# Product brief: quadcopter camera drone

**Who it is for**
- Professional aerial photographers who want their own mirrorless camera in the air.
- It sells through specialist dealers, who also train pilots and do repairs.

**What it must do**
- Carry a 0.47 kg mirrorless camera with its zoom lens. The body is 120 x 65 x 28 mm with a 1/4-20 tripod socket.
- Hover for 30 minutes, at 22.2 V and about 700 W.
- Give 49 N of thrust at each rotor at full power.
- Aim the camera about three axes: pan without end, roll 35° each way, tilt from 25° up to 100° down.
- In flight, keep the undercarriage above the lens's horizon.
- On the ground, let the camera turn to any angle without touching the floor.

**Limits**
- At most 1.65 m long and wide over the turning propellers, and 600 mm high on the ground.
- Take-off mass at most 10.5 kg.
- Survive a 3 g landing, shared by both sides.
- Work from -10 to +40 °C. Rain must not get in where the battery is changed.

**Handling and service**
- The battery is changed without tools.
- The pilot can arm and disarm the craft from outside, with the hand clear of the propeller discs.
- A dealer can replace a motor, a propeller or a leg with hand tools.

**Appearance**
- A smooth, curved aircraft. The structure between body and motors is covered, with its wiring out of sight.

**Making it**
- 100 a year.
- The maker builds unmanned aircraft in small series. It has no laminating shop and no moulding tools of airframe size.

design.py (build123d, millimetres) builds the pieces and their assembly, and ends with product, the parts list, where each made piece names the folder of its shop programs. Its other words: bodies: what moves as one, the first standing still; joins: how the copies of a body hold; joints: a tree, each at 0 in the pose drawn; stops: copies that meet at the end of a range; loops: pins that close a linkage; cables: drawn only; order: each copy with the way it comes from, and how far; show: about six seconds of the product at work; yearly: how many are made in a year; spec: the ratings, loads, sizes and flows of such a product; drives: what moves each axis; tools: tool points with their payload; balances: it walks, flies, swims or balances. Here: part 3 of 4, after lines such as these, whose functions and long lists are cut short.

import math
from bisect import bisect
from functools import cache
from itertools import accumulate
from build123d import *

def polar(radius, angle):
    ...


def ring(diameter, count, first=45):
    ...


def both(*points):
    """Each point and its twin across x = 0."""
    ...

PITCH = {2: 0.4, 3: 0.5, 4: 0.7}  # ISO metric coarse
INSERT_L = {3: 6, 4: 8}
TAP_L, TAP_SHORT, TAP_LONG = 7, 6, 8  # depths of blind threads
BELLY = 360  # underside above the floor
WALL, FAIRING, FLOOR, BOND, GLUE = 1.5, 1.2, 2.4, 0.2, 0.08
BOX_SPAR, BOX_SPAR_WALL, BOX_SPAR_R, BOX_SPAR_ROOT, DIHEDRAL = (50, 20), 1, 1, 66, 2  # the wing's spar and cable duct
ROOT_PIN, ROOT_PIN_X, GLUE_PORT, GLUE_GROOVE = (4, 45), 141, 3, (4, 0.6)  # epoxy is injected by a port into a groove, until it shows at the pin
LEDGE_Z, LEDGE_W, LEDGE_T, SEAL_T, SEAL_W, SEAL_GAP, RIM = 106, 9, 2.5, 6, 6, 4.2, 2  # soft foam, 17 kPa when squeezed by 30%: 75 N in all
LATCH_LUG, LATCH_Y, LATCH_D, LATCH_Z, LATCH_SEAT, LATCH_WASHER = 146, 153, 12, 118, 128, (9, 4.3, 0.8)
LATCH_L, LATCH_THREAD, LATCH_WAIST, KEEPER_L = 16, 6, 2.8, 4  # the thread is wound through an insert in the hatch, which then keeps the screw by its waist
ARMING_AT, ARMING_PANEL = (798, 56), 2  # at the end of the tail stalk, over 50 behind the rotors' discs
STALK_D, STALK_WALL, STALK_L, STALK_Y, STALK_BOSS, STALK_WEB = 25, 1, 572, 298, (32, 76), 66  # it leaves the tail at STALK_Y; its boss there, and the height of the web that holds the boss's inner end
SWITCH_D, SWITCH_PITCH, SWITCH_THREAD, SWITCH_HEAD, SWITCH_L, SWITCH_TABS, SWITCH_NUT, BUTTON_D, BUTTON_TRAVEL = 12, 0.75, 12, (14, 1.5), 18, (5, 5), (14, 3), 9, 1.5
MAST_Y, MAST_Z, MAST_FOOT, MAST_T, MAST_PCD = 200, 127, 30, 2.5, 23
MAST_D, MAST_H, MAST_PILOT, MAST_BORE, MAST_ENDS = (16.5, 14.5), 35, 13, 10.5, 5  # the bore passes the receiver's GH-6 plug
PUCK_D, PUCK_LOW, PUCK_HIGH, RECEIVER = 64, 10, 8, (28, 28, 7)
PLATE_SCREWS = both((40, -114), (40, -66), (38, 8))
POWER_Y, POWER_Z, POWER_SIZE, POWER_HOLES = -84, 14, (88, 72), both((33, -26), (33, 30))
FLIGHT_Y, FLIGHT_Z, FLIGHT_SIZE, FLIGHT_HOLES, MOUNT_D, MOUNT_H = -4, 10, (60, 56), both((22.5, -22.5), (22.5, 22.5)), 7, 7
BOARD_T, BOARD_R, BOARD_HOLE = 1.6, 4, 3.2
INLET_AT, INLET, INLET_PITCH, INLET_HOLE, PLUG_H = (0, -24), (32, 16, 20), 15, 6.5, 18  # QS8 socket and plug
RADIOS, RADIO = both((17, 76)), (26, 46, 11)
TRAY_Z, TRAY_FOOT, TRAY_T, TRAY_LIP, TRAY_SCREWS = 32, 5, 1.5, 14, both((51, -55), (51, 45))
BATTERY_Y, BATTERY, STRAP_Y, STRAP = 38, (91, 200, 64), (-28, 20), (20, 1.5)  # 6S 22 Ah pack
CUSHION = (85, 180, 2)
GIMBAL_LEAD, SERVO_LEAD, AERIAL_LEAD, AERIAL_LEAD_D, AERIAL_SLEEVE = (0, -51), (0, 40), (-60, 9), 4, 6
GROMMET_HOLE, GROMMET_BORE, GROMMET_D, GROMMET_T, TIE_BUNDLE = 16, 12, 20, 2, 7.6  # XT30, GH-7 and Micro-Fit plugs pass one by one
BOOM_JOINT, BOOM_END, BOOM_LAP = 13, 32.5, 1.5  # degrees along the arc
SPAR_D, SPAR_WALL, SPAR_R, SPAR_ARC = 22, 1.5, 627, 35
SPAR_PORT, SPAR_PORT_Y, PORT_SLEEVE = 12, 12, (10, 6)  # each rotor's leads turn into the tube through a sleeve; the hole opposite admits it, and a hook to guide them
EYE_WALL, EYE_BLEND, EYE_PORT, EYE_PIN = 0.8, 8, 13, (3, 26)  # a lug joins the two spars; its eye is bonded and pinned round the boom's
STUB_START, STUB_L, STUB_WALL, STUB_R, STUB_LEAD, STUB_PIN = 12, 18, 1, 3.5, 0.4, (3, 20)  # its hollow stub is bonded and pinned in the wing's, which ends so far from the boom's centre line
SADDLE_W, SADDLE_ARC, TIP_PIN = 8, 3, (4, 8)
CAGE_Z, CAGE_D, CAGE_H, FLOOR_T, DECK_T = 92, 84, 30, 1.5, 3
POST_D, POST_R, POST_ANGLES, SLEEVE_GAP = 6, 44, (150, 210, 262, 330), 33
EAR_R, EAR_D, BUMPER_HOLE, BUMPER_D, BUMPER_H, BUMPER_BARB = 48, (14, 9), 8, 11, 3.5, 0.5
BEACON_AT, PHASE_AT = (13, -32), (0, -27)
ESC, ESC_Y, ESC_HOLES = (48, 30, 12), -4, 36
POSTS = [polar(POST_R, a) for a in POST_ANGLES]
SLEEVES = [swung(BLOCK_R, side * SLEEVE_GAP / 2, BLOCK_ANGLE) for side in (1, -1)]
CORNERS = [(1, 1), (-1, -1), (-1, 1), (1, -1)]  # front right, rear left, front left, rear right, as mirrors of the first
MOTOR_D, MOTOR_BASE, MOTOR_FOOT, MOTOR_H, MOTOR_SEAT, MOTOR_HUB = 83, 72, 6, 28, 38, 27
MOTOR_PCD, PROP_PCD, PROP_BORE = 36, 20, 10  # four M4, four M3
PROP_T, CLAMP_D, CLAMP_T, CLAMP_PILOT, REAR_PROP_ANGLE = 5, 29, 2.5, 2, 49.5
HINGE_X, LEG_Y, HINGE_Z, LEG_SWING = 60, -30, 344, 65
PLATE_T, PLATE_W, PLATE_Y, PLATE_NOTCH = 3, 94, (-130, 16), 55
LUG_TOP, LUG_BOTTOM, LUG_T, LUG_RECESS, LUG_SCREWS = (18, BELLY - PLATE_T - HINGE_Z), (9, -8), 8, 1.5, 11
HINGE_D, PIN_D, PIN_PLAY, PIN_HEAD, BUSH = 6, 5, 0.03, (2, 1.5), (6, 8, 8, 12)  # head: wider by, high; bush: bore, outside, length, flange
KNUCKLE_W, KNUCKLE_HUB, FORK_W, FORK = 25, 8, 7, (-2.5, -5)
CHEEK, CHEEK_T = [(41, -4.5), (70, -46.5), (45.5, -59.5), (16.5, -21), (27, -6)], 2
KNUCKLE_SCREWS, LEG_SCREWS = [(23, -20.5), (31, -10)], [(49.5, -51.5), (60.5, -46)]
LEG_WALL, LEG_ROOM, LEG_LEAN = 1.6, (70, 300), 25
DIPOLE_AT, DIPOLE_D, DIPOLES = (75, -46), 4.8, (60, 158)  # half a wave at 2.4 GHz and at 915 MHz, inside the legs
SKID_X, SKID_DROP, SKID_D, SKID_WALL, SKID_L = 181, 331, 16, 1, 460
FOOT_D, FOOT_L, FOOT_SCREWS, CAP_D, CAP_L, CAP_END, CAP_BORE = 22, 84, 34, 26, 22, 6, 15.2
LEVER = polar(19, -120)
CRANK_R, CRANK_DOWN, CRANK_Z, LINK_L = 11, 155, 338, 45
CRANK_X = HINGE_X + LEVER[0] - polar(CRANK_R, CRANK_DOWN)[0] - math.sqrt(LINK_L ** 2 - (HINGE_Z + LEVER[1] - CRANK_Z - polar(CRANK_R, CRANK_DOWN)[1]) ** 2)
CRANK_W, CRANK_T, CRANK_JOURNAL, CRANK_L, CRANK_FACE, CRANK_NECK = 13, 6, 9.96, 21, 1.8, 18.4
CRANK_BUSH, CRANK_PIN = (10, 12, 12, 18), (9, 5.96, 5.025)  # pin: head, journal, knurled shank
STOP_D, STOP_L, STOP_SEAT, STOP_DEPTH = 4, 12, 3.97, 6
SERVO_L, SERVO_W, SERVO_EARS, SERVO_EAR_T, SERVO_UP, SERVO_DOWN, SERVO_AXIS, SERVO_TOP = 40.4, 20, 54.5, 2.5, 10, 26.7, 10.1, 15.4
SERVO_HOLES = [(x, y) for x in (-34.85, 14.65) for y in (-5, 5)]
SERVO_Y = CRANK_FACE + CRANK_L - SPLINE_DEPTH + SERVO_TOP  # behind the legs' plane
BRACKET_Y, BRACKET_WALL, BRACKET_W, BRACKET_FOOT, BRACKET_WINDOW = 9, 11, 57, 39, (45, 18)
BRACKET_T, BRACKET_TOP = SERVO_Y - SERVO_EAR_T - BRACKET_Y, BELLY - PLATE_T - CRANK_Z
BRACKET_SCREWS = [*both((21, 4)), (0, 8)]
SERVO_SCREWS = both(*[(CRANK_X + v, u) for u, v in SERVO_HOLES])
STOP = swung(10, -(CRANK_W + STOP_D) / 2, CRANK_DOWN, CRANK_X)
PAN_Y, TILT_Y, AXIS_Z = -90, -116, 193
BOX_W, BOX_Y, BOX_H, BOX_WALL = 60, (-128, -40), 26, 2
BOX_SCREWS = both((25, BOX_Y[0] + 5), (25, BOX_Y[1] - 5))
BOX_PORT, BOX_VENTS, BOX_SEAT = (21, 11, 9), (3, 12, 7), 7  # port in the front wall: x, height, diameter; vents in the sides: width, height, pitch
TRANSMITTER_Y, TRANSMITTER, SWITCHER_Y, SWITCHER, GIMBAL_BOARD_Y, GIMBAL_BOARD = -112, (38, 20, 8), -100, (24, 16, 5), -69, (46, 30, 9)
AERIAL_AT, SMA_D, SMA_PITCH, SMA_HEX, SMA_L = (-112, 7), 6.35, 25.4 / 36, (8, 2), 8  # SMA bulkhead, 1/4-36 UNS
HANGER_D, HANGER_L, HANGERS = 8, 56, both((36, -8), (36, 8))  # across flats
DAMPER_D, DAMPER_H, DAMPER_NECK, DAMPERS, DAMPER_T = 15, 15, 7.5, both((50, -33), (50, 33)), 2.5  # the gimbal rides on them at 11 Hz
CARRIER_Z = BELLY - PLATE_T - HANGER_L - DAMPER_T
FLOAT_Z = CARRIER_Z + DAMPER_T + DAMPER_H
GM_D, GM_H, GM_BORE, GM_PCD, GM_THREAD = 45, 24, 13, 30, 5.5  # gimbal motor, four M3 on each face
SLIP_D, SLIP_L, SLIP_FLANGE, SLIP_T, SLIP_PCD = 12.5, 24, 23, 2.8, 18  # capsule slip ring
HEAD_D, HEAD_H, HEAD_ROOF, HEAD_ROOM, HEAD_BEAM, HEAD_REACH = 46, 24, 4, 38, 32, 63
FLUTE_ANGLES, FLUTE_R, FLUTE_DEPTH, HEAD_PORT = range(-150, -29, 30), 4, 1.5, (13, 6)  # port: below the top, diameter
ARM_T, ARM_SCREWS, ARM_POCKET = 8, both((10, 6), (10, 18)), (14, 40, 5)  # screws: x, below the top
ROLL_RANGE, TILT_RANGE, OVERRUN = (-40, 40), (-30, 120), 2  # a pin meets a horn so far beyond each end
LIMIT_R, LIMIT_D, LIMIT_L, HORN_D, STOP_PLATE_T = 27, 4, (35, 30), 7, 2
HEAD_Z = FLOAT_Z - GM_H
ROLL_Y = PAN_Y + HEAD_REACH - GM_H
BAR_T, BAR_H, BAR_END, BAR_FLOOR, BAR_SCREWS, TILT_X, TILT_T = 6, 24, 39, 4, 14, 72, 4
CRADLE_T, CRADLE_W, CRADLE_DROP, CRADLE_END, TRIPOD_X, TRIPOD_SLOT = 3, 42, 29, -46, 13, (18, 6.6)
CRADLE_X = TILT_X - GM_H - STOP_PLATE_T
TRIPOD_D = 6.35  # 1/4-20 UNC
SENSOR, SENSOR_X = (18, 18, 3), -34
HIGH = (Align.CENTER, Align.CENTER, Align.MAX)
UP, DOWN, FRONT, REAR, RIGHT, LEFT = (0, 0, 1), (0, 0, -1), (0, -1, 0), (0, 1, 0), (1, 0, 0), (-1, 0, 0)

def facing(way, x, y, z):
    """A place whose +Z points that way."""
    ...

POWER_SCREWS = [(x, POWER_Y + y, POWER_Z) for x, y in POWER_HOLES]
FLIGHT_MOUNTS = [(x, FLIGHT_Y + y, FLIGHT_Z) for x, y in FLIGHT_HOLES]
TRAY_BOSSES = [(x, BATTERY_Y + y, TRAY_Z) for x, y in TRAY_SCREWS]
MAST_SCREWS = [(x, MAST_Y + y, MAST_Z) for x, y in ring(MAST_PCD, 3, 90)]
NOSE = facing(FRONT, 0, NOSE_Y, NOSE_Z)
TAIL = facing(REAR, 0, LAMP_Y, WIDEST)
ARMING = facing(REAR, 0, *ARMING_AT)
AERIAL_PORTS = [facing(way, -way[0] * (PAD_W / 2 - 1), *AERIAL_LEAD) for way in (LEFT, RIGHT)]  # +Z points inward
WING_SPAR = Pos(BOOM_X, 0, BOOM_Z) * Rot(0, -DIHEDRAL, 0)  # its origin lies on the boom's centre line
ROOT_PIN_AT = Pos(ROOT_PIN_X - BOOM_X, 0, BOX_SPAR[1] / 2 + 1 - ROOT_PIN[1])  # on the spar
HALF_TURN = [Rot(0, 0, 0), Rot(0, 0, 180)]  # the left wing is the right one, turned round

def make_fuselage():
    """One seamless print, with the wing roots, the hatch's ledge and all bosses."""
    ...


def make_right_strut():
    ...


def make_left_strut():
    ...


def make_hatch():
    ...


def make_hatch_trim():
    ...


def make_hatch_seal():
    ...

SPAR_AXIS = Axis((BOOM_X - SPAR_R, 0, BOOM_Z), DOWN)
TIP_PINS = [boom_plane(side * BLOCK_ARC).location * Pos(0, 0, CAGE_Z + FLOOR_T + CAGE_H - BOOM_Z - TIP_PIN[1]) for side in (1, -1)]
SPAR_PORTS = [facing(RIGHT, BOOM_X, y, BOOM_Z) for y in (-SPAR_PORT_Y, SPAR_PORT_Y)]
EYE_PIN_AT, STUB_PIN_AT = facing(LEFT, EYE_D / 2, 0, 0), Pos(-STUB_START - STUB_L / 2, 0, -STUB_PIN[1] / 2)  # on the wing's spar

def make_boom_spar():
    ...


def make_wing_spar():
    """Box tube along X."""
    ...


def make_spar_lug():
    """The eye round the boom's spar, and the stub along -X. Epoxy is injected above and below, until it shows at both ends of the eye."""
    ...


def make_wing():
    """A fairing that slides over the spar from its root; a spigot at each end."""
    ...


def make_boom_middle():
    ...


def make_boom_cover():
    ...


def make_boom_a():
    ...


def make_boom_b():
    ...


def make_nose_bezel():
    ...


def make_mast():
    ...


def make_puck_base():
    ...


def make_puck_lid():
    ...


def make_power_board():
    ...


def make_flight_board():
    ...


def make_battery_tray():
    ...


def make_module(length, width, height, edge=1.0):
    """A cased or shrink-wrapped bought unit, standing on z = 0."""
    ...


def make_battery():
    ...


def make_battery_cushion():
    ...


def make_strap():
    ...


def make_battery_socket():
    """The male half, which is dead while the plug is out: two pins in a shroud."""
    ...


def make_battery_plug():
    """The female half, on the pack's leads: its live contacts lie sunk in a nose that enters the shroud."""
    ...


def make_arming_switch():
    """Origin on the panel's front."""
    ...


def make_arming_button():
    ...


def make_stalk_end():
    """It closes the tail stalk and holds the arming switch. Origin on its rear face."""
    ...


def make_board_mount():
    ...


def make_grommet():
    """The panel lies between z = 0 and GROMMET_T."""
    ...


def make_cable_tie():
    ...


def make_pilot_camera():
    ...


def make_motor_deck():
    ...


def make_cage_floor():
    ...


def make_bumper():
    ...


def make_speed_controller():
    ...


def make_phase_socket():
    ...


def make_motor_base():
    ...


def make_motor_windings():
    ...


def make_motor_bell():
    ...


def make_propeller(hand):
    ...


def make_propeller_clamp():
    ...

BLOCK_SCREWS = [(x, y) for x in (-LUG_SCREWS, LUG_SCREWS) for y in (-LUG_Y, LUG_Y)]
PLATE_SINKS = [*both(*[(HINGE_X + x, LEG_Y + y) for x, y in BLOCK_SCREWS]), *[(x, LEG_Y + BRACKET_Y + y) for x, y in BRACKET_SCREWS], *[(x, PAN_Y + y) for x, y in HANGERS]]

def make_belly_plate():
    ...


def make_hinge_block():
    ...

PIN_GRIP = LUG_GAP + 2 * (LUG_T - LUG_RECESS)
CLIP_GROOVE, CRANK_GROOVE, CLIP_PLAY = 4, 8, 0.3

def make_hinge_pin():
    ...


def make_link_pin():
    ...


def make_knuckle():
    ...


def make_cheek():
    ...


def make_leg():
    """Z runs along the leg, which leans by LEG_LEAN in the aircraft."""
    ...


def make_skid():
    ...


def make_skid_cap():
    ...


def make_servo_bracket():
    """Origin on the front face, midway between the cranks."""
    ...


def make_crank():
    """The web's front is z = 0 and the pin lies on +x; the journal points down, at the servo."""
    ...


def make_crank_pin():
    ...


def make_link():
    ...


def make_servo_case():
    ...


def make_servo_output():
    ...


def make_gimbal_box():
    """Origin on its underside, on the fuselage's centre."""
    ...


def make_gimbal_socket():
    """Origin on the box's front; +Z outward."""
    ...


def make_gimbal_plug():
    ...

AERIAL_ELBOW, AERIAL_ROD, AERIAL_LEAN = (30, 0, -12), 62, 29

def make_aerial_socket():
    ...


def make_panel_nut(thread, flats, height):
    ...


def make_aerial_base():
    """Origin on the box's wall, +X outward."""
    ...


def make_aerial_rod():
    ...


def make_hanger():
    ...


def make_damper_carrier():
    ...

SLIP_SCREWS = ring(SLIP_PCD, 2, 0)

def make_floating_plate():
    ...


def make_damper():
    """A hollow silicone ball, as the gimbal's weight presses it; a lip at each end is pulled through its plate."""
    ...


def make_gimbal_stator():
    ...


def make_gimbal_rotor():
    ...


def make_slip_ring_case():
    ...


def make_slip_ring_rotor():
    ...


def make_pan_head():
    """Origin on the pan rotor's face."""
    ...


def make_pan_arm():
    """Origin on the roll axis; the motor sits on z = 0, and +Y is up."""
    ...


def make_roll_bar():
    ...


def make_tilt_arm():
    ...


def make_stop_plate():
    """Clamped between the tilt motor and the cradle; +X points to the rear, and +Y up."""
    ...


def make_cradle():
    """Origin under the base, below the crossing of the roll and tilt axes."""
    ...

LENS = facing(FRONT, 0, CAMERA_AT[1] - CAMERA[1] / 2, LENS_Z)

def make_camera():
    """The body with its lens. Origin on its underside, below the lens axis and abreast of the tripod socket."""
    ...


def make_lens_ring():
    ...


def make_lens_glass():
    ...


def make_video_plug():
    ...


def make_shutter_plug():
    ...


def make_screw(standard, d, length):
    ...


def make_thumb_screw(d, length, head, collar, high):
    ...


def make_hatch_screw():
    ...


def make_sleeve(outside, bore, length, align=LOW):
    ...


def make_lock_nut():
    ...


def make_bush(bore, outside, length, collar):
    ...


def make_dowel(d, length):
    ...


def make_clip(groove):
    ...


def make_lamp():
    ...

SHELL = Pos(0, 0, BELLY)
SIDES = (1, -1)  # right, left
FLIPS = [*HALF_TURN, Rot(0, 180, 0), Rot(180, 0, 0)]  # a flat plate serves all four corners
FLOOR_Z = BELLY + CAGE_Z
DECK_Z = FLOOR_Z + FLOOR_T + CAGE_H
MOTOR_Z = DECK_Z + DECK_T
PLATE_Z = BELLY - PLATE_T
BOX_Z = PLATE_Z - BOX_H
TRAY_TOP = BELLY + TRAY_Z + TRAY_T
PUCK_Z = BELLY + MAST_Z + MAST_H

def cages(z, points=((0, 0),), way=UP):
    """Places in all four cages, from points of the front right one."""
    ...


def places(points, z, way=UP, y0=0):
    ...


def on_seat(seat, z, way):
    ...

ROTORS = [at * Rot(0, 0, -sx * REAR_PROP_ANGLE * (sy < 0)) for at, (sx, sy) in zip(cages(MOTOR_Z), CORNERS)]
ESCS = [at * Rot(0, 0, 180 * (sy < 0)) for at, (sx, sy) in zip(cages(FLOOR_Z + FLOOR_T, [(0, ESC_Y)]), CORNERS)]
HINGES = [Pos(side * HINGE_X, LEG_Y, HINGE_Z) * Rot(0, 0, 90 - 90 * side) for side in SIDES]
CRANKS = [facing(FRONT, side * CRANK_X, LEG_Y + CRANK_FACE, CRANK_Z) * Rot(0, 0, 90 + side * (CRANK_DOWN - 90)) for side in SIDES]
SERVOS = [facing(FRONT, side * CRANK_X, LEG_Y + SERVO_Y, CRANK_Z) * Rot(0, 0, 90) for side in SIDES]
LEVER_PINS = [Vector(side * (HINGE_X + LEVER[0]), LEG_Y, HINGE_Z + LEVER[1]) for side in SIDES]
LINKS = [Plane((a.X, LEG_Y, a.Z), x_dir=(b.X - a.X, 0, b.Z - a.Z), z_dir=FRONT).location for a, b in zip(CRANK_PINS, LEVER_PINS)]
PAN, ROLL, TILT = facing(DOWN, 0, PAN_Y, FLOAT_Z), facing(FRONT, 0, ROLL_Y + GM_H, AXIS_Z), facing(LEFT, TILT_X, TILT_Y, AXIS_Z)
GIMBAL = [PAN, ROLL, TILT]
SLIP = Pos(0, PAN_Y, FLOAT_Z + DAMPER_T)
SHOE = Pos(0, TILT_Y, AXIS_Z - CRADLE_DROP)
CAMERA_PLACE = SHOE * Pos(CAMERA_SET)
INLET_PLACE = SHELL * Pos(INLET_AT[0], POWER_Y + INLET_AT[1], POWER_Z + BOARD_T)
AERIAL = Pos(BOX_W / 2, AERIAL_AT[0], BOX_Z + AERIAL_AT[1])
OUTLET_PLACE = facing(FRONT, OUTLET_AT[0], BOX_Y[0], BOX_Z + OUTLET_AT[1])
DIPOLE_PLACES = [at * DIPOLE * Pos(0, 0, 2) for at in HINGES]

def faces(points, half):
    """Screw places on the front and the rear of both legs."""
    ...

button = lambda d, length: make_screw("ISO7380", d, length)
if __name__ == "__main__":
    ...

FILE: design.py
    wing, wing_spar, tee, cover, spar, boom_a, boom_b = make_wing(), make_wing_spar(), make_boom_middle(), make_boom_cover(), make_boom_spar(), make_boom_a(), make_boom_b()
    spar_lug, leg, cw, ccw = make_spar_lug(), make_leg(), make_propeller(-1), make_propeller(1)
    deck, floor, bumper, esc, phases, lamp = make_motor_deck(), make_cage_floor(), make_bumper(), make_speed_controller(), make_phase_socket(), make_lamp()
    base, windings, bell, clamp, mount = make_motor_base(), make_motor_windings(), make_motor_bell(), make_propeller_clamp(), make_board_mount()
    block, pin, clip, knuckle, cheek, skid, cap, nut = make_hinge_block(), make_hinge_pin(), make_clip(CLIP_GROOVE), make_knuckle(), make_cheek(), make_skid(), make_skid_cap(), make_lock_nut()
    servo, output, crank, crank_pin, link, strap = make_servo_case(), make_servo_output(), make_crank(), make_crank_pin(), make_link(), make_strap()
    hanger, damper, stator, rotor, grommet, link_pin = make_hanger(), make_damper(), make_gimbal_stator(), make_gimbal_rotor(), make_grommet(), make_link_pin()
    insert = {d: make_sleeve(d + 1, d, length, HIGH) for d, length in INSERT_L.items()}
    assembly = Compound(children=[
        SHELL * make_fuselage(),  # Fuselage-1
        SHELL * make_right_strut(),  # Right strut-1
        SHELL * make_left_strut(),  # Left strut-1
        *[SHELL * at * WING_SPAR * wing_spar for at in HALF_TURN],  # Wing spar
        *[SHELL * at * spar for at in HALF_TURN],  # Boom spar
        *[SHELL * at * WING_SPAR * spar_lug for at in HALF_TURN],  # Spar lug
        *[SHELL * at * WING_SPAR * EYE_PIN_AT * make_dowel(*EYE_PIN) for at in HALF_TURN],  # Eye pin
        *[SHELL * at * WING_SPAR * STUB_PIN_AT * make_dowel(*STUB_PIN) for at in HALF_TURN],  # Stub pin
        *[SHELL * at * port * Pos(0, 0, -SPAR_D / 2 - 2) * make_sleeve(SPAR_PORT, *PORT_SLEEVE) for at in HALF_TURN for port in SPAR_PORTS],  # Port sleeve
        *[SHELL * at * wing for at in HALF_TURN],  # Wing
        *[SHELL * at * tee for at in HALF_TURN],  # Boom middle
        *[SHELL * at * cover for at in HALF_TURN],  # Boom cover
        *[SHELL * at * boom_a for at in HALF_TURN],  # Boom end A
        *[SHELL * at * boom_b for at in HALF_TURN[::-1]],  # Boom end B
        *[SHELL * at * WING_SPAR * ROOT_PIN_AT * make_dowel(*ROOT_PIN) for at in HALF_TURN],  # Root pin
        *[SHELL * at * tip * make_dowel(*TIP_PIN) for tip, turns in zip(TIP_PINS, (HALF_TURN, HALF_TURN[::-1])) for at in turns],  # Tip pin
        SHELL * make_hatch(),  # Hatch-1
        SHELL * make_hatch_trim(),  # Hatch trim-1
        SHELL * Pos(0, LATCH_Y, LATCH_SEAT) * make_sleeve(5, 4, KEEPER_L, HIGH),  # Screw keeper-1
        SHELL * Pos(0, 0, LEDGE_Z) * make_hatch_seal(),  # Hatch seal-1
        SHELL * Pos(0, LATCH_Y, LATCH_SEAT) * make_sleeve(*LATCH_WASHER),  # Sealing washer-1
        SHELL * Pos(0, LATCH_Y, LATCH_SEAT + LATCH_WASHER[2]) * make_hatch_screw(),  # Hatch screw-1
        *[SHELL * Pos(at) * insert[3] for at in POWER_SCREWS + FLIGHT_MOUNTS + TRAY_BOSSES + MAST_SCREWS],  # Insert M3
        *[SHELL * at * insert[4] for at in [*places(PLATE_SCREWS, 0, DOWN), Pos(0, LATCH_Y, LATCH_Z)]],  # Insert M4
        *[SHELL * Pos(at) * grommet for at in (GIMBAL_LEAD, SERVO_LEAD)],  # Belly grommet
        SHELL * Pos(*SERVO_LEAD, 2 * GROMMET_T + 4) * make_cable_tie(),  # Cable tie-1
        *[SHELL * at * make_sleeve(AERIAL_LEAD_D, AERIAL_LEAD_D - 1.6, AERIAL_SLEEVE) for at in AERIAL_PORTS],  # Aerial sleeve
        SHELL * NOSE * make_nose_bezel(),  # Nose bezel-1
        SHELL * NOSE * make_pilot_camera(),  # Pilot camera-1
        SHELL * TAIL * lamp,  # Status lamp-1
        SHELL * ARMING * Pos(0, 0, -ARMING_PANEL) * make_sleeve(STALK_D, STALK_D - 2 * STALK_WALL, STALK_L, HIGH),  # Tail stalk-1
        SHELL * ARMING * make_stalk_end(),  # Stalk end-1
        SHELL * ARMING * make_arming_switch(),  # Arming switch-1
        SHELL * ARMING * make_arming_button(),  # Arming button-1
        SHELL * ARMING * Pos(0, 0, -ARMING_PANEL - SWITCH_NUT[1]) * make_panel_nut(SWITCH_D, *SWITCH_NUT),  # Switch nut-1
        SHELL * Pos(0, MAST_Y, MAST_Z) * make_mast(),  # Mast-1
        *[at * button(3, 8) for at in places(MAST_SCREWS, BELLY + MAST_Z + MAST_T)],  # Mast screw
        Pos(0, MAST_Y, PUCK_Z) * make_puck_base(),  # Puck base-1
        Pos(0, MAST_Y, PUCK_Z + MAST_ENDS + 2) * make_module(*RECEIVER),  # Satellite receiver-1
        Pos(0, MAST_Y, PUCK_Z + PUCK_LOW) * make_puck_lid(),  # Puck lid-1
        SHELL * Pos(0, POWER_Y, POWER_Z) * make_power_board(),  # Power board-1
        *[at * mount for at in places(FLIGHT_MOUNTS, BELLY + FLIGHT_Z)],  # Board mount
        SHELL * Pos(0, FLIGHT_Y, FLIGHT_Z + MOUNT_H) * make_flight_board(),  # Flight board-1
        *[at * button(3, 6) for at in places(POWER_SCREWS, BELLY + POWER_Z + BOARD_T) + places(FLIGHT_MOUNTS, BELLY + FLIGHT_Z + MOUNT_H + BOARD_T)],  # Board screw
        INLET_PLACE * make_battery_socket(),  # Battery socket-1
        INLET_PLACE * Pos(0, 0, INLET[2]) * make_battery_plug(),  # Battery plug-1
        SHELL * Pos(*RADIOS[0], FLOOR) * make_module(*RADIO),  # Control receiver-1
        SHELL * Pos(*RADIOS[1], FLOOR) * make_module(*RADIO),  # Data radio-1
        SHELL * Pos(0, BATTERY_Y, TRAY_Z) * make_battery_tray(),  # Battery tray-1
        *[at * button(3, 6) for at in places(TRAY_BOSSES, TRAY_TOP)],  # Tray screw
        Pos(0, BATTERY_Y, TRAY_TOP) * make_battery_cushion(),  # Battery cushion-1
        Pos(0, BATTERY_Y, TRAY_TOP + CUSHION[2]) * make_battery(),  # Battery-1
        *[SHELL * Pos(0, BATTERY_Y + y, TRAY_Z) * strap for y in STRAP_Y],  # Battery strap
        *[at * flip * deck for at, flip in zip(cages(DECK_Z + DECK_T / 2), FLIPS)],  # Motor deck
        *[at * flip * floor for at, flip in zip(cages(FLOOR_Z + FLOOR_T / 2), FLIPS)],  # Cage floor
        *[at * make_sleeve(POST_D, 3, CAGE_H) for at in cages(FLOOR_Z + FLOOR_T, POSTS + SLEEVES)],  # Cage post
        *[at * button(3, 10) for at in cages(MOTOR_Z, POSTS + SLEEVES)],  # Deck screw
        *[at * button(3, 8) for at in cages(FLOOR_Z, POSTS + SLEEVES, DOWN)],  # Floor screw
        *[at * bumper for at in cages(DECK_Z + DECK_T / 2, both((EAR_R, 0)))],  # Cage bumper
        *[at * esc for at in ESCS],  # Speed controller
        *[at * phases for at in ESCS],  # Phase socket
        *[at * button(3, 6) for at in cages(FLOOR_Z, both((ESC_HOLES / 2, ESC_Y)), DOWN)],  # Controller screw
        *[at * lamp for at in cages(FLOOR_Z + FLOOR_T + 1, [BEACON_AT], DOWN)],  # Navigation lamp
        *[at * base for at in cages(MOTOR_Z)],  # Motor base
        *[at * windings for at in cages(MOTOR_Z)],  # Motor windings
        *[at * bell for at in ROTORS],  # Motor bell
        *[at * button(4, 8) for at in cages(DECK_Z, ring(MOTOR_PCD, 4), DOWN)],  # Motor screw
        *[at * Pos(0, 0, MOTOR_SEAT) * cw for at in ROTORS[:2]],  # Propeller CW
        *[at * Pos(0, 0, MOTOR_SEAT) * ccw for at in ROTORS[2:]],  # Propeller CCW
        *[at * Pos(0, 0, MOTOR_SEAT + PROP_T) * clamp for at in ROTORS],  # Propeller clamp
        *[at * Pos(x, y, MOTOR_SEAT + PROP_T + CLAMP_T) * button(3, 14) for at in ROTORS for x, y in ring(PROP_PCD, 4)],  # Propeller screw
        SHELL * make_belly_plate(),  # Belly plate-1
        *[at * button(4, 10) for at in places(PLATE_SCREWS, PLATE_Z, DOWN)],  # Belly screw
        *[at * make_screw("ISO10642", 3, 8) for at in places(PLATE_SINKS, BELLY)],  # Plate screw
        *[at * block for at in HINGES],  # Hinge block
        *[facing(FRONT, side * HINGE_X, LEG_Y - PIN_GRIP / 2, HINGE_Z) * pin for side in SIDES],  # Hinge pin
        *[facing(REAR, side * HINGE_X, LEG_Y + PIN_GRIP / 2 + CLIP_PLAY + 0.05, HINGE_Z) * Rot(0, 0, 90) * clip for side in SIDES],  # Hinge clip
        *[at * knuckle for at in HINGES],  # Knuckle
        *[at * make_bush(*BUSH) for at in faces([(0, 0)], KNUCKLE_W / 2)],  # Hinge bush
        *[at * facing(FRONT, 0, y, 0) * cheek for at in HINGES for y in (-KNUCKLE_W / 2, KNUCKLE_W / 2 + CHEEK_T)],  # Cheek
        *[at * button(3, 8) for at in faces(KNUCKLE_SCREWS + LEG_SCREWS, KNUCKLE_W / 2 + CHEEK_T)],  # Cheek screw
        *[at * Rot(0, -LEG_LEAN, 0) * leg for at in HINGES],  # Leg
        DIPOLE_PLACES[0] * make_dowel(DIPOLE_D, DIPOLES[0]),  # Radio aerial-1
        DIPOLE_PLACES[1] * make_dowel(DIPOLE_D, DIPOLES[1]),  # Data aerial-1
        *[at * facing(FRONT, x, KNUCKLE_W / 2, z) * make_sleeve(POST_D, 3, KNUCKLE_W) for at in HINGES for x, z in LEG_SCREWS],  # Crush sleeve
        *[at * Pos(SKID_X, 0, -SKID_DROP) * skid for at in HINGES],  # Skid
        *[at * facing(way, SKID_X, way[1] * SKID_L / 2, -SKID_DROP) * cap for at in HINGES for way in (FRONT, REAR)],  # Skid cap
        *[at * facing(RIGHT, SKID_X + FOOT_D / 2 - 1, y, -SKID_DROP) * button(3, 25) for at in HINGES for y in (-FOOT_SCREWS, FOOT_SCREWS)],  # Skid screw
        *[at * facing(LEFT, SKID_X - FOOT_D / 2 + 1, y, -SKID_DROP) * nut for at in HINGES for y in (-FOOT_SCREWS, FOOT_SCREWS)],  # Skid nut

        Pos(0, LEG_Y + BRACKET_Y, CRANK_Z) * make_servo_bracket(),  # Servo bracket-1
        *[facing(FRONT, side * CRANK_X, LEG_Y + BRACKET_Y, CRANK_Z) * make_bush(*CRANK_BUSH) for side in SIDES],  # Crank bush
        *[facing(FRONT, x, LEG_Y + BRACKET_Y + STOP_DEPTH, CRANK_Z + z) * make_dowel(STOP_D, STOP_L) for x, z in both(STOP)],  # Crank stop
        *[at * servo for at in SERVOS],  # Servo case
        *[at * Pos(0, 0, CRANK_FACE - SERVO_Y) * output for at in CRANKS],  # Servo output
        *[at * facing(DOWN, x, y, 0) * button(4, 8) for at in SERVOS for x, y in SERVO_HOLES],  # Servo screw
        *[at * crank for at in CRANKS],  # Crank
        *[facing(REAR, side * CRANK_X, LEG_Y + CRANK_FACE + CRANK_NECK + 0.05, CRANK_Z) * Rot(0, 0, 90 + 90 * side) * make_clip(CRANK_GROOVE) for side in SIDES],  # Crank clip
        *[at * Pos(CRANK_R, 0) * crank_pin for at in CRANKS],  # Crank pin
        *[at * link for at in LINKS],  # Link
        *[facing(FRONT, at.X, at.Y - KNUCKLE_W / 2, at.Z) * link_pin for at in LEVER_PINS],  # Link pin
        *[facing(REAR, at.X, at.Y + KNUCKLE_W / 2 + CLIP_PLAY + 0.05, at.Z) * Rot(0, 0, -90) * clip for at in LEVER_PINS],  # Link clip
        Pos(0, 0, BOX_Z) * make_gimbal_box(),  # Gimbal box-1
        *[at * button(3, 10) for at in places(BOX_SCREWS, PLATE_Z - BOX_SEAT, DOWN)],  # Box screw
        Pos(0, GIMBAL_BOARD_Y, BOX_Z + BOX_WALL) * make_module(*GIMBAL_BOARD),  # Gimbal controller-1
        Pos(0, SWITCHER_Y, BOX_Z + BOX_WALL) * make_module(*SWITCHER),  # Video switch-1
        Pos(0, TRANSMITTER_Y, PLATE_Z - TRANSMITTER[2]) * make_module(*TRANSMITTER),  # Video transmitter-1
        OUTLET_PLACE * make_gimbal_socket(),  # Gimbal socket-1
        OUTLET_PLACE * make_gimbal_plug(),  # Gimbal plug-1
        AERIAL * facing(RIGHT, -BOX_WALL, 0, 0) * make_aerial_socket(),  # Aerial socket-1
        AERIAL * facing(RIGHT, 0, 0, 0) * make_panel_nut(SMA_D, *SMA_HEX),  # Aerial nut-1
        AERIAL * make_aerial_base(),  # Aerial base-1
        AERIAL * Pos(AERIAL_ELBOW) * Rot(0, 180 - AERIAL_LEAN, 0) * make_aerial_rod(),  # Aerial rod-1
        *[at * hanger for at in places(HANGERS, PLATE_Z - HANGER_L, UP, PAN_Y)],  # Hanger
        Pos(0, PAN_Y, CARRIER_Z) * make_damper_carrier(),  # Damper carrier-1
        *[at * button(3, 8) for at in places(HANGERS, CARRIER_Z, DOWN, PAN_Y)],  # Carrier screw
        *[at * damper for at in places(DAMPERS, FLOAT_Z - DAMPER_H / 2, UP, PAN_Y)],  # Damper
        Pos(0, PAN_Y, FLOAT_Z) * make_floating_plate(),  # Floating plate-1
        *[at * stator for at in GIMBAL],  # Gimbal stator
        *[at * rotor for at in GIMBAL],  # Gimbal rotor
        SLIP * make_slip_ring_case(),  # Slip ring case-1
        SLIP * make_slip_ring_rotor(),  # Slip ring rotor-1
        *[SLIP * Pos(x, y, SLIP_T) * make_screw("ISO4762", 2, 5) for x, y in SLIP_SCREWS],  # Slip ring screw
        *[at * button(3, 6) for at in on_seat(PAN, -DAMPER_T, DOWN)],  # Pan stator screw
        Pos(0, PAN_Y, HEAD_Z) * make_pan_head(),  # Pan head-1
        *[at * button(3, 8) for at in on_seat(PAN, GM_H + HEAD_ROOF, UP)],  # Pan rotor screw
        facing(RIGHT, HEAD_ROOM / 2 - 1, PAN_Y, HEAD_Z - HEAD_PORT[0]) * make_sleeve(HEAD_PORT[1], HEAD_PORT[1] - 2.4, 6),  # Cable grommet-1
        ROLL * make_pan_arm(),  # Pan arm-1
        ROLL * Pos(0, LIMIT_R, -ARM_T) * make_dowel(LIMIT_D, LIMIT_L[0]),  # Roll stop-1
        ROLL * facing(DOWN, 0, 0, -ARM_T) * make_bush(GM_BORE - 3, GM_BORE, ARM_T, GM_BORE + 3),  # Cable bush-1
        *[facing(REAR, x, PAN_Y + HEAD_REACH + ARM_T, HEAD_Z - z) * button(3, 14) for x, z in ARM_SCREWS],  # Pan arm screw
        *[at * button(3, 12) for at in on_seat(ROLL, -ARM_T, DOWN)],  # Roll stator screw
        ROLL * Pos(0, 0, GM_H) * make_roll_bar(),  # Roll bar-1
        *[at * button(3, 10) for at in on_seat(ROLL, GM_H + BAR_T, UP)],  # Roll rotor screw
        facing(RIGHT, TILT_X, TILT_Y, AXIS_Z) * make_tilt_arm(),  # Tilt arm-1
        facing(RIGHT, CRADLE_X + 0.3, TILT_Y + LIMIT_R, AXIS_Z) * make_dowel(LIMIT_D, LIMIT_L[1]),  # Tilt stop-1
        *[facing(RIGHT, TILT_X + TILT_T, ROLL_Y - BAR_T / 2, AXIS_Z + side * BAR_SCREWS / 2) * button(3, 10) for side in SIDES],  # Tilt arm screw
        *[at * button(3, 8) for at in on_seat(TILT, -TILT_T, DOWN)],  # Tilt stator screw
        facing(RIGHT, CRADLE_X, TILT_Y, AXIS_Z) * make_stop_plate(),  # Stop plate-1
        SHOE * Pos(0, 0, -CRADLE_T) * make_cradle(),  # Cradle-1
        *[at * make_screw("ISO10642", 3, 10) for at in on_seat(TILT, GM_H + STOP_PLATE_T + CRADLE_T, UP)],  # Cradle screw
        SHOE * facing(DOWN, SENSOR_X, 0, -CRADLE_T) * make_module(*SENSOR),  # Inertial sensor-1
        CAMERA_PLACE * make_camera(),  # Camera-1
        CAMERA_PLACE * LENS * make_lens_ring(),  # Lens ring-1
        CAMERA_PLACE * LENS * make_lens_glass(),  # Lens glass-1
        CAMERA_PLACE * make_video_plug(),  # Video plug-1
        CAMERA_PLACE * make_shutter_plug(),  # Shutter plug-1
        CAMERA_PLACE * facing(DOWN, TRIPOD_X, 0, -CRADLE_T) * make_thumb_screw(TRIPOD_D, 8, 18, 11, 6),  # Camera screw-1
    ])


# ================================================================ product
def copies(name, count, group=0):
    """The names of count copies of a piece; with group, the next so many."""
    return [f"{name}-{group * count + k + 1}" for k in range(count)]


def thread(d, start, way, length, male=False, pitch=None):
    return {"male": male, "d": d, "pitch": pitch or PITCH[d], "from": list(start), "to": [a + b * length for a, b in zip(start, way)]}


def made(name, material, finish, *threads):
    return name, {"folder": name.lower().replace(" ", "_"), "material": material, "finish": finish, **({"threads": list(threads)} if threads else {})}


def bought(name, what, material, finish, grams, *threads, **more):
    return name, {"bought": what, "material": material, "finish": finish, "grams": grams, **({"threads": list(threads)} if threads else {}), **more}


def standard(what, *names, finish="blackened steel"):
    return [(name, {"bought": what, "finish": finish}) for name in names]


def put(names, way=UP, travel=40, **more):
    return {"put": [names] if isinstance(names, str) else names, "from": list(way), "travel": travel, **more}


def group(name, *steps):
    return {"group": name, "steps": list(steps)}


def side_way(side, way):
    """A direction of the right leg, as it lies on that side."""
    return (side * way[0], side * way[1], way[2])


RED, BLACK, GREY, BRIGHT = "#b80a1c paint", "black anodised", "dark grey anodised", "plain aluminium"
BAR, SHEET, LINED_STEEL = "aluminium 6061-T6", "aluminium 5052-H32", "mild steel strip with sintered bronze and PTFE lining"
MOTOR = "brushless outrunner motor 7513, 170 KV, 36 slots 42 poles, 22.2 V 28 A"
CONTROLLER = "brushless speed controller 40 A, 22.2 V, with heat sink, 4 mm bullet sockets and a 20 mA lamp outlet"
SERVO = "digital metal gear servo 40 x 20, 270 deg, 7.4 V 4 A, 3.2 N m, 25-tooth spline"
GIMBAL_MOTOR = "hollow shaft gimbal motor 45 x 24 with encoder, 22.2 V, 0.4 N m"
SLIP_RING = "capsule slip ring 12.5, 18 ways, 2 A"
MIRRORLESS = "mirrorless camera with 16-50 mm lens"
VIDEO_AERIAL = "video aerial 5.8 GHz on an SMA elbow"
PUSH_BUTTON = "panel push button 12 mm, momentary, flush, 2 A"

pieces = dict([
    *[made(name, "PA12", RED) for name in ("Fuselage", "Wing", "Boom middle", "Boom cover", "Boom end A", "Boom end B", "Right strut", "Left strut", "Leg")],
    *[made(name, BAR, BRIGHT) for name in ("Wing spar", "Boom spar")],
    *[made(name, "PA12", "#26262a paint") for name in ("Hatch", "Puck base", "Puck lid", "Gimbal box", "Stalk end")],
    made("Hatch seal", "foam", "light grey"),
    made("Battery cushion", "foam", "dark grey"),
    made("Nose bezel", BAR, BLACK),
    made("Mast", BAR, RED),
    made("Power board", "FR4", "black"),
    made("Flight board", "FR4", "green"),
    made("Battery tray", SHEET, BRIGHT),
    made("Motor deck", BAR, BRIGHT),
    made("Cage floor", BAR, BRIGHT),
    made("Propeller clamp", BAR, BLACK),
    made("Belly plate", BAR, BRIGHT, *[thread(3, (x, y, 0), DOWN, PLATE_T) for x, y in BOX_SCREWS]),
    made("Hinge block", BAR, GREY, *[thread(3, (x, y, LUG_TOP[1]), DOWN, TAP_SHORT) for x, y in BLOCK_SCREWS]),
    *[made(name, "alloy steel 42CrMo4", "#c8a848 zinc steel") for name in ("Hinge pin", "Link pin", "Crank pin")],  # yellow zinc
    made("Knuckle", BAR, BLACK, *[thread(3, (x, -way[1] * KNUCKLE_W / 2, z), way, TAP_L) for x, z in KNUCKLE_SCREWS for way in (FRONT, REAR)]),
    made("Cheek", BAR, GREY),
    made("Skid", BAR, "polished aluminium"),
    made("Servo bracket", BAR, BLACK, *[thread(3, (x, y, BRACKET_TOP), DOWN, TAP_SHORT) for x, y in BRACKET_SCREWS],
         *[thread(4, (x, BRACKET_T, z), FRONT, TAP_L) for x, z in SERVO_SCREWS]),
    made("Crank", "aluminium 7075-T6", BRIGHT),
    made("Link", "aluminium 7075-T6", BRIGHT),
    made("Hanger", BAR, BRIGHT, thread(3, (0, 0, 0), UP, TAP_LONG), thread(3, (0, 0, HANGER_L), DOWN, TAP_LONG)),
    made("Damper carrier", BAR, BLACK),
    made("Floating plate", SHEET, BRIGHT, *[thread(2, (x, y, 0), UP, DAMPER_T) for x, y in SLIP_SCREWS]),
    made("Pan head", BAR, BLACK, *[thread(3, (x, HEAD_REACH, -z), FRONT, TAP_L) for x, z in ARM_SCREWS]),
    made("Pan arm", BAR, BLACK),
    made("Roll bar", BAR, BLACK, *[thread(3, (TILT_X, side * BAR_SCREWS / 2, BAR_T / 2), LEFT, TAP_L) for side in SIDES]),
    made("Tilt arm", BAR, BLACK),
    made("Stop plate", BAR, BLACK),
    made("Cradle", SHEET, BLACK),
    made("Spar lug", BAR, BRIGHT),
    bought("Motor base", MOTOR, "aluminium 7075", BLACK, 55, *[thread(4, (x, y, 0), UP, MOTOR_FOOT) for x, y in ring(MOTOR_PCD, 4)]),
    bought("Motor windings", MOTOR, "copper on silicon steel", "copper", 105),
    bought("Motor bell", MOTOR, "aluminium and steel", BLACK, 80, *[thread(3, (x, y, MOTOR_SEAT), DOWN, 7) for x, y in ring(PROP_PCD, 4)]),
    bought("Propeller CW", "carbon propeller 28 x 9.2 inch, clockwise", "carbon fibre", "#1c1c1c plastic", 90),
    bought("Propeller CCW", "carbon propeller 28 x 9.2 inch, anticlockwise", "carbon fibre", "#1c1c1c plastic", 90),
    bought("Speed controller", CONTROLLER, "aluminium", BLACK, 36, *[thread(3, (x, 0, 0), UP, 6) for x, in both((ESC_HOLES / 2,))]),
    bought("Phase socket", CONTROLLER, "PA6", "#c8a818 plastic", 4),
    bought("Cage post", "aluminium round spacer M3 x 30, threaded, outside 6", "aluminium", BRIGHT, 1.8, thread(3, (0, 0, 0), UP, CAGE_H)),
    bought("Crush sleeve", "aluminium round spacer M3 x 25, threaded, outside 6", "aluminium", BRIGHT, 1.5, thread(3, (0, 0, 0), UP, KNUCKLE_W)),
    bought("Cage bumper", "push-in rubber bumper, head 11, for an 8 mm hole in a 3 mm panel", "rubber", "black rubber", 0.6),
    bought("Skid cap", "rubber end cap for 16 mm tube", "rubber", "#303030 rubber", 9),
    bought("Hinge bush", "flanged composite bush 6 x 8 x 8, flange 12", LINED_STEEL, "tin-plated steel", 1.8),
    bought("Crank bush", "flanged composite bush 10 x 12 x 12, flange 18", LINED_STEEL, "tin-plated steel", 4.2),
    bought("Servo case", SERVO, "pa6, glass-filled", "black plastic", 63.8),
    bought("Servo output", SERVO, "brass", "brass", 1.2, thread(3, (0, 0, SERVO_TOP), DOWN, 4.8)),
    bought("Battery", "lithium polymer battery pack 6S 22.2 V 22 Ah 25C, with 125 A fuse, protection board and thermistor", "lithium polymer", "#30343c plastic", 2500),
    bought("Battery strap", "hook and loop strap 20 x 400", "fabric", "black fabric", 6),
    bought("Battery socket", "QS8 connector, shrouded male half with solder posts, 150 A", "PA6", "black plastic", 14),
    bought("Battery plug", "QS8-S anti-spark connector, female half, 150 A", "PA6", "black plastic", 16),
    bought("Arming switch", PUSH_BUTTON, "stainless steel 304", "stainless steel", 5, thread(SWITCH_D, (0, 0, 0), DOWN, SWITCH_THREAD, True, SWITCH_PITCH)),
    bought("Arming button", PUSH_BUTTON, "stainless steel 304", "stainless steel", 0.8),
    bought("Tail stalk", "roll-wrapped carbon tube 25 x 1, cut to 572", "carbon fibre", "#1c1c1c plastic", 67),
    bought("Switch nut", "panel nut M12 x 0.75", "stainless steel 304", "stainless steel", 1.1, thread(SWITCH_D, (0, 0, 0), UP, SWITCH_NUT[1], pitch=SWITCH_PITCH)),
    bought("Hatch trim", "self-adhesive rubber edge strip 4 x 1.2, by the metre", "rubber", "#c4c4c0 rubber", 5, flexible=True),
    bought("Board mount", "rubber anti-vibration standoff M3 x 7, male-female", "rubber", "black rubber", 1, thread(3, (0, 0, 0), DOWN, 5, True), thread(3, (0, 0, MOUNT_H), DOWN, 5.2)),
    bought("Control receiver", "radio control receiver module 2.4 GHz, 5 V", "ABS", "black plastic", 14),
    bought("Data radio", "telemetry radio module 915 MHz, 5 V", "ABS", "#304c80 plastic", 16),
    bought("Satellite receiver", "GNSS receiver module with compass, 5 V", "ceramic and FR4", "#b89878 plastic", 14),
    bought("Pilot camera", "bullet video camera 16 x 34, 5 V", "aluminium and glass", "black plastic", 14),
    bought("Gimbal controller", "three-axis gimbal controller module, 11 to 26 V, 4 A", "FR4", "#304c80 plastic", 18),
    bought("Video transmitter", "video transmitter module 5.8 GHz, 200 mW radiated, 7 to 26 V, 2 W", "aluminium", BRIGHT, 14),
    bought("Video switch", "two-channel composite video switch module, 5 V", "FR4", "black plastic", 3),
    bought("Gimbal socket", "keyed panel socket, 24 ways at 1.27, 2 A", "PA6", "black plastic", 2),
    bought("Gimbal plug", "keyed cable plug, 24 ways at 1.27, 2 A", "PA6", "black plastic", 1.5),
    bought("Inertial sensor", "inertial sensor module for a gimbal, 5 V", "ABS", "black plastic", 2),
    bought("Aerial socket", "SMA bulkhead jack on a coaxial lead", "brass", "brass", 2.5, thread(SMA_D, (0, 0, 0), UP, SMA_L, True, SMA_PITCH)),
    bought("Aerial nut", "SMA panel nut 1/4-36", "brass", "brass", 0.4, thread(SMA_D, (0, 0, 0), UP, SMA_HEX[1], pitch=SMA_PITCH)),
    bought("Aerial base", VIDEO_AERIAL, "brass in TPE", "black plastic", 6, thread(SMA_D, (SMA_HEX[1], 0, 0), RIGHT, 4.5, pitch=SMA_PITCH)),
    bought("Radio aerial", "sleeve dipole aerial 2.4 GHz, 4.8 x 60, on a coaxial lead with a U.FL plug", "brass in TPE", "black plastic", 3),
    bought("Data aerial", "sleeve dipole aerial 915 MHz, 4.8 x 158, on a coaxial lead with a U.FL plug", "brass in TPE", "black plastic", 7),
    bought("Cable bush", "flanged nylon cable bush 10 x 13 x 8", "PA6", "black plastic", 0.5),
    bought("Cable grommet", "rubber cable sleeve 3.6 x 6 x 6", "rubber", "black rubber", 0.2),
    bought("Port sleeve", "rubber cable sleeve 10 x 12 x 6", "rubber", "black rubber", 0.25),
    bought("Aerial sleeve", "rubber cable sleeve 2.4 x 4 x 6", "rubber", "black rubber", 0.1),
    bought("Belly grommet", "rubber grommet for a 16 mm hole, 16 x 12, 2 mm panel", "rubber", "black rubber", 1.2, flexible=True),
    bought("Cable tie", "cable tie 4.8 x 200, nylon, 220 N", "pa66", "natural white nylon", 0.6, flexible=True),
    bought("Aerial rod", VIDEO_AERIAL, "ABS", "#dcdcd8 plastic", 4),
    bought("Damper", "gimbal damper ball 15 x 17 for 7.5 mm holes, 300 g at 2 mm of sag", "silicone rubber", "black rubber", 1.8),
    bought("Gimbal stator", GIMBAL_MOTOR, "aluminium, copper and steel", BLACK, 62, *[thread(3, (x, y, 0), UP, GM_THREAD) for x, y in ring(GM_PCD, 4)]),
    bought("Gimbal rotor", GIMBAL_MOTOR, "aluminium and steel", BLACK, 48, *[thread(3, (x, y, GM_H), DOWN, GM_THREAD) for x, y in ring(GM_PCD, 4)]),
    bought("Slip ring case", SLIP_RING, "PC", "black plastic", 7),
    bought("Slip ring rotor", SLIP_RING, "PC", "black plastic", 2),
    bought("Camera", MIRRORLESS, "magnesium and PC", "#242424 plastic", 449, thread(TRIPOD_D, (TRIPOD_X, 0, 0), UP, 6.5, pitch=1.27)),
    bought("Lens ring", MIRRORLESS, "aluminium", "chrome", 8),
    bought("Lens glass", MIRRORLESS, "glass", "#10141c plastic", 3),
    bought("Video plug", "micro HDMI angle plug with converter to composite video", "ABS", "#a8a8a0 plastic", 5),
    bought("Shutter plug", "micro USB angle plug of a remote release lead", "ABS", "black plastic", 1.5),
    bought("Camera screw", "knurled camera screw 1/4-20 x 8", "stainless steel", "stainless steel", 10, thread(TRIPOD_D, (0, 0, 0), DOWN, 8, True, 1.27)),
    bought("Hatch screw", "captive knurled thumb screw M4 x 16, waisted, thread 6 long, head 16 x 9.5", "stainless steel", "stainless steel", 9, thread(4, (0, 0, -LATCH_L), UP, LATCH_THREAD, True)),
    *standard("NYLON M4", "Sealing washer", finish="black plastic"),
    *standard("LED 5", "Status lamp", "Navigation lamp", finish="clear"),
    *standard("INSERT M3x6", "Insert M3", finish="brass"),
    *standard("INSERT M4x4", "Screw keeper", finish="brass"),
    *standard("INSERT M4x8", "Insert M4", finish="brass"),
    # The skids' screws have lock nuts; all the others are set with medium threadlocker
    *standard("ISO4762 M2x5", "Slip ring screw"),
    *standard("ISO7380 M3x6", "Board screw", "Tray screw", "Controller screw", "Pan stator screw"),
    *standard("ISO7380 M3x8", "Mast screw", "Floor screw", "Cheek screw", "Carrier screw", "Pan rotor screw", "Tilt stator screw"),
    *standard("ISO7380 M3x10", "Deck screw", "Box screw", "Roll rotor screw", "Tilt arm screw"),
    *standard("ISO7380 M3x12", "Roll stator screw"),
    *standard("ISO7380 M3x14", "Propeller screw", "Pan arm screw"),
    *standard("ISO7380 M3x25", "Skid screw"),
    *standard("ISO7380 M4x8", "Motor screw", "Servo screw"),
    *standard("ISO7380 M4x10", "Belly screw"),
    *standard("ISO10642 M3x8", "Plate screw"),
    *standard("ISO10642 M3x10", "Cradle screw"),
    *standard("ISO10511 M3", "Skid nut", finish="zinc steel"),
    *standard("DIN6799 4", "Hinge clip", "Link clip"),
    *standard("DIN6799 8", "Crank clip"),
    *standard("ISO2338 3x20", "Stub pin", finish="stainless steel"),
    *standard("ISO2338 3x26", "Eye pin", finish="stainless steel"),
    *standard("ISO2338 4x8", "Tip pin", finish="stainless steel"),
    *standard("ISO2338 4x12", "Crank stop", finish="steel"),
    *standard("ISO2338 4x30", "Tilt stop", finish="stainless steel"),
    *standard("ISO2338 4x35", "Roll stop", finish="stainless steel"),
    *standard("ISO2338 4x45", "Root pin", finish="stainless steel"),
])

ROTOR_NAMES = ["front right rotor", "rear left rotor", "front left rotor", "rear right rotor"]
PROPELLERS = copies("Propeller CW", 2) + copies("Propeller CCW", 2)
BOOM_ENDS = copies("Boom end A", 2) + copies("Boom end B", 2)
SIDE_NAMES = ["right", "left"]
DIPOLE_COPIES = ["Radio aerial-1", "Data aerial-1"]
OPTICS = ["Camera-1", "Lens ring-1", "Lens glass-1"]
FLOOR_INSERTS, BELLY_INSERTS, ROOF_INSERTS = copies("Insert M3", 12), copies("Insert M4", 6), [*copies("Insert M3", 3, 4), "Insert M4-7"]

bodies = {"airframe": ["Fuselage-1"], "button": ["Arming button-1"]}
joints = [{"name": "arming", "type": "slide", "on": "airframe", "moves": "button", "at": (SHELL * ARMING).position, "axis": FRONT, "range": [0, BUTTON_TRAVEL]}]
drives, joins, loops, stops = [], [], [], []
for k, name in enumerate(ROTOR_NAMES):
    bodies[name] = [f"Motor bell-{k + 1}", PROPELLERS[k], f"Propeller clamp-{k + 1}", *copies("Propeller screw", 4, k)]
    joints += [{"name": name, "type": "hinge", "on": "airframe", "moves": name, "at": ROTORS[k].position, "axis": DOWN if k < 2 else UP}]
    drives += [{"joint": name, "by": [f"Motor base-{k + 1}", f"Motor bell-{k + 1}"], "rated": 1.1, "peak": 1.55, "speed": 18000}]
    joins += [[BOOM_ENDS[k], f"{piece}-{1 if CORNERS[k][0] > 0 else 2}", "glue"] for piece in ("Boom middle", "Boom cover", "Boom spar")] + [[f"Tip pin-{k + 1}", BOOM_ENDS[k], "glue"]]
    joins += [[copy, BOOM_ENDS[k], "glue"] for copy in copies("Cage post", 6, k)[4:]] + [[f"Navigation lamp-{k + 1}", f"Cage floor-{k + 1}", "glue"]]
    joins += [[copy, f"Motor deck-{k + 1}", "snap"] for copy in copies("Cage bumper", 2, k)]


def crank_angle(swing):
    """How far the crank has turned when the leg has swung so far up."""
    lever = (Rot(0, 0, swing) * Pos(LEVER)).position + Vector(HINGE_X - CRANK_X, HINGE_Z - CRANK_Z)
    knee = math.acos((CRANK_R ** 2 + lever.length ** 2 - LINK_L ** 2) / (2 * CRANK_R * lever.length))
    return math.floor(360 + math.degrees(math.atan2(lever.Y, lever.X) - knee) - CRANK_DOWN)


CRANK_SWING = crank_angle(LEG_SWING)
for k, (side, name) in enumerate(zip(SIDES, SIDE_NAMES)):
    n, axis = k + 1, side_way(side, FRONT)
    bodies[f"{name} leg"] = [f"Leg-{n}", f"Knuckle-{n}", f"Skid-{n}", f"Link pin-{n}", f"Link clip-{n}", DIPOLE_COPIES[k], *copies("Cheek screw", 8, k),
                             *[copy for piece in ("Hinge bush", "Cheek", "Crush sleeve", "Skid cap", "Skid screw", "Skid nut") for copy in copies(piece, 2, k)]]
    bodies[f"{name} crank"] = [f"Crank-{n}", f"Crank pin-{n}", f"Crank clip-{n}", f"Servo output-{n}"]
    bodies[f"{name} link"] = [f"Link-{n}"]
    joints += [{"name": f"{name} crank", "type": "hinge", "on": "airframe", "moves": f"{name} crank", "at": CRANKS[k].position, "axis": axis, "range": [0, CRANK_SWING]},
               {"name": f"{name} link", "type": "hinge", "on": f"{name} crank", "moves": f"{name} link", "at": LINKS[k].position, "axis": axis},
               {"name": f"{name} leg", "type": "hinge", "on": "airframe", "moves": f"{name} leg", "at": HINGES[k].position, "axis": axis, "range": [-0.5, LEG_SWING]}]  # it dips as the crank passes dead centre
    loops += [{"between": [f"{name} link", f"{name} leg"], "at": LEVER_PINS[k], "axis": axis}]
    stops += [{"joint": f"{name} crank", "at": 0, "between": [f"Crank-{n}", f"Crank stop-{n}"]}]
    drives += [{"joint": f"{name} crank", "by": [f"Servo case-{n}", f"Servo output-{n}"], "rated": 1.05, "peak": 3.2, "speed": 40}]
    joins += [[f"{piece}-{n}", f"Spar lug-{n}", "glue"] for piece in ("Boom spar", "Wing spar", "Eye pin", "Stub pin")]  # toughened epoxy on primed metal, cured in a jig
    joins += [[copy, f"Boom spar-{n}", "glue"] for copy in copies("Port sleeve", 2, k)]
    # Epoxy on primed metal at the collars and the motor blocks, each with a pin; the fairings lie in polyurethane, which lets them creep with the weather
    joins += [[f"{a}-{n}", f"{b}-{n}", "glue"] for a, b in (("Boom middle", "Boom spar"), ("Boom middle", "Spar lug"), ("Boom middle", "Wing spar"), ("Boom cover", "Boom spar"), ("Boom cover", "Spar lug"), ("Boom cover", "Boom middle"),
                                                          ("Wing", "Wing spar"), ("Wing", "Boom middle"))]
    joins += [[f"{piece}-{n}", "Fuselage-1", "glue"] for piece in ("Wing spar", "Wing", "Root pin", "Aerial sleeve")]
    joins += [[f"Leg-{n}", f"Knuckle-{n}", "glue"], [DIPOLE_COPIES[k], f"Leg-{n}", "glue"], [f"Belly grommet-{n}", "Fuselage-1", "snap"],
              [f"Crank bush-{n}", "Servo bracket-1", "press"], [f"Crank stop-{n}", "Servo bracket-1", "press"], [f"Crank pin-{n}", f"Crank-{n}", "press"],
              [f"Hinge clip-{n}", f"Hinge pin-{n}", "snap"], [f"Link clip-{n}", f"Link pin-{n}", "snap"], [f"Crank clip-{n}", f"Crank-{n}", "snap"]]
    joins += [[f"Battery strap-{n}", copy, "tie"] for copy in ("Battery-1", "Battery tray-1")]  # drawn through a buckle and closed by hook and loop
    joins += [[copy, f"Leg-{n}", "glue"] for copy in copies("Crush sleeve", 2, k)]
    joins += [[copy, f"Knuckle-{n}", "press"] for copy in copies("Hinge bush", 2, k)]  # all bushes are sold oversize, and drawn as pressed in
    joins += [[copy, f"Skid-{n}", "press"] for copy in copies("Skid cap", 2, k)]

bodies["pan"] = ["Gimbal rotor-1", "Slip ring rotor-1", "Pan head-1", "Pan arm-1", "Roll stop-1", "Cable grommet-1", "Cable bush-1", "Gimbal stator-2", *copies("Pan rotor screw", 4), *copies("Pan arm screw", 4), *copies("Roll stator screw", 4)]
bodies["roll"] = ["Gimbal rotor-2", "Roll bar-1", "Tilt arm-1", "Tilt stop-1", "Gimbal stator-3", *copies("Roll rotor screw", 4), *copies("Tilt arm screw", 2), *copies("Tilt stator screw", 4)]
bodies["tilt"] = ["Gimbal rotor-3", "Stop plate-1", "Cradle-1", "Inertial sensor-1", "Camera screw-1", "Video plug-1", "Shutter plug-1", *OPTICS, *copies("Cradle screw", 4)]
ROLL_STOPS, TILT_STOPS = ([low - OVERRUN, high + OVERRUN] for low, high in (ROLL_RANGE, TILT_RANGE))
joints += [{"name": "pan", "type": "hinge", "on": "airframe", "moves": "pan", "at": PAN.position, "axis": UP},
           {"name": "roll", "type": "hinge", "on": "pan", "moves": "roll", "at": ROLL.position, "axis": FRONT, "range": ROLL_STOPS},
           {"name": "tilt", "type": "hinge", "on": "roll", "moves": "tilt", "at": TILT.position, "axis": RIGHT, "range": TILT_STOPS}]
stops += [{"joint": "roll", "at": end, "between": ["Roll bar-1", "Roll stop-1"]} for end in ROLL_STOPS]
stops += [{"joint": "tilt", "at": end, "between": ["Stop plate-1", "Tilt stop-1"]} for end in TILT_STOPS]
joins += [["Roll stop-1", "Pan arm-1", "press"], ["Tilt stop-1", "Tilt arm-1", "press"]]
drives += [{"joint": name, "by": [f"Gimbal stator-{k + 1}", f"Gimbal rotor-{k + 1}"], "rated": 0.22, "peak": 0.4, "speed": 360} for k, name in enumerate(("pan", "roll", "tilt"))]
joins += [[copy, plate, "snap"] for copy in copies("Damper", 4) for plate in ("Floating plate-1", "Damper carrier-1")]
# The knurled inserts are melted in
joins += [[copy, "Fuselage-1", "press"] for copy in FLOOR_INSERTS + BELLY_INSERTS + ROOF_INSERTS] + [["Screw keeper-1", "Hatch-1", "press"]]
joins += [[f"{a}-1", f"{b}-1", "glue"] for a, b in [
    # epoxy
    ("Right strut", "Fuselage"), ("Left strut", "Fuselage"), ("Nose bezel", "Fuselage"), ("Puck base", "Mast"), ("Gimbal socket", "Gimbal box"), ("Tail stalk", "Fuselage"), ("Stalk end", "Tail stalk"),
    # silicone, which lets go for a repair
    ("Pilot camera", "Nose bezel"), ("Status lamp", "Fuselage"), ("Puck lid", "Puck base"), ("Cable grommet", "Pan head"), ("Cable bush", "Pan arm"),
    # double-sided tape
    ("Hatch seal", "Fuselage"), ("Hatch trim", "Hatch"), ("Battery cushion", "Battery tray"), ("Satellite receiver", "Puck base"), ("Control receiver", "Fuselage"), ("Data radio", "Fuselage"),
    ("Gimbal controller", "Gimbal box"), ("Video switch", "Gimbal box"), ("Inertial sensor", "Cradle"),
    # heat-conducting tape: the plate takes the transmitter's 2 W at 10 K over the air
    ("Video transmitter", "Belly plate")]]
joins += [["Battery socket-1", "Power board-1", "solder"]]
joins += [[copy, "Camera-1", "glue"] for copy in OPTICS[1:]]  # screwed and cemented into the lens as it is sold
joins += [[f"{plug} plug-1", f"{socket}-1", "press"] for plug, socket in (("Battery", "Battery socket"), ("Gimbal", "Gimbal socket"), ("Video", "Camera"), ("Shutter", "Camera"))]  # sprung contacts hold them, and they pull out by hand
joins += [["Slip ring rotor-1", "Pan head-1", "glue"]]


def threaded_on(name, sx, sy, angle):
    """A piece that comes round the spar's arc, from the corner sx, sy."""
    return put(name, (0, -sy, 0), 20, turn={"at": [sx * SPAR_AXIS.position.X, 0, 0], "axis": DOWN, "angle": sx * sy * angle})


FROM_THE_TAIL = [[0, -190, 0], [0, 0, 150]]  # along the fuselage and out by the hatch
order = [put("Fuselage-1"), put(FLOOR_INSERTS + ROOF_INSERTS, UP, 12), put(BELLY_INSERTS, DOWN, 12), put(copies("Belly grommet", 2), DOWN, 10), put("Aerial sleeve-1", RIGHT, 10), put("Aerial sleeve-2", LEFT, 10),
         put("Right strut-1", (0.6, 0, -0.8)), put("Left strut-1", (-0.6, 0, -0.8)), {"put": ["Status lamp-1"], "path": FROM_THE_TAIL},
         group("stalk", put("Stalk end-1"), put(["Arming switch-1", "Arming button-1"], REAR), put("Switch nut-1", FRONT), put("Tail stalk-1", FRONT)), put("@stalk", REAR, 90)]
for k, side in enumerate(SIDES):  # the rotors' leads are drawn into the bare frame, bullet ends first, before its fairings go on
    n, (along, rise) = k + 1, polar(1, DIHEDRAL)
    outboard, inboard = (side * along, 0, rise), (-side * along, 0, -rise)
    order += [group(f"frame {n}", put(f"Boom spar-{n}"), threaded_on(f"Spar lug-{n}", side, side, SPAR_ARC + 3), put(f"Eye pin-{n}", outboard), put(f"Wing spar-{n}", inboard), put(f"Stub pin-{n}", (-side * rise, 0, along))),
              group(f"side {n}", put(f"@frame {n}"), put(copies("Port sleeve", 2, k), side_way(side, RIGHT), 30), put(f"Boom middle-{n}", inboard, 480), put(f"Wing-{n}", inboard, 370), put(f"Boom cover-{n}", outboard, 60)),
              put(f"@side {n}", outboard, 120), put(f"Root pin-{n}", (side * rise, 0, -along), 60)]
for k, (sx, sy) in enumerate(CORNERS):
    n, posts, tops = k + 1, copies("Cage post", 6, k), copies("Deck screw", 6, k)
    order += [threaded_on(BOOM_ENDS[k], sx, sy, SPAR_ARC - BOOM_JOINT + 2 * BOOM_LAP), put(f"Tip pin-{n}", UP, 15), put(posts[4:]),
              group(f"deck {n}", put(f"Motor deck-{n}"), put(copies("Cage bumper", 2, k), UP, 15), put(posts[:4], DOWN), put(tops[:4]),
                    put([f"Motor base-{n}", f"Motor windings-{n}", f"Motor bell-{n}"]), put(copies("Motor screw", 4, k), DOWN)),
              put(f"@deck {n}"), put(tops[4:]),
              group(f"floor {n}", put(f"Cage floor-{n}"), put([f"Speed controller-{n}", f"Phase socket-{n}"]), put(copies("Controller screw", 2, k), DOWN), put(f"Navigation lamp-{n}")),
              put(f"@floor {n}", DOWN), put(copies("Floor screw", 6, k), DOWN)]
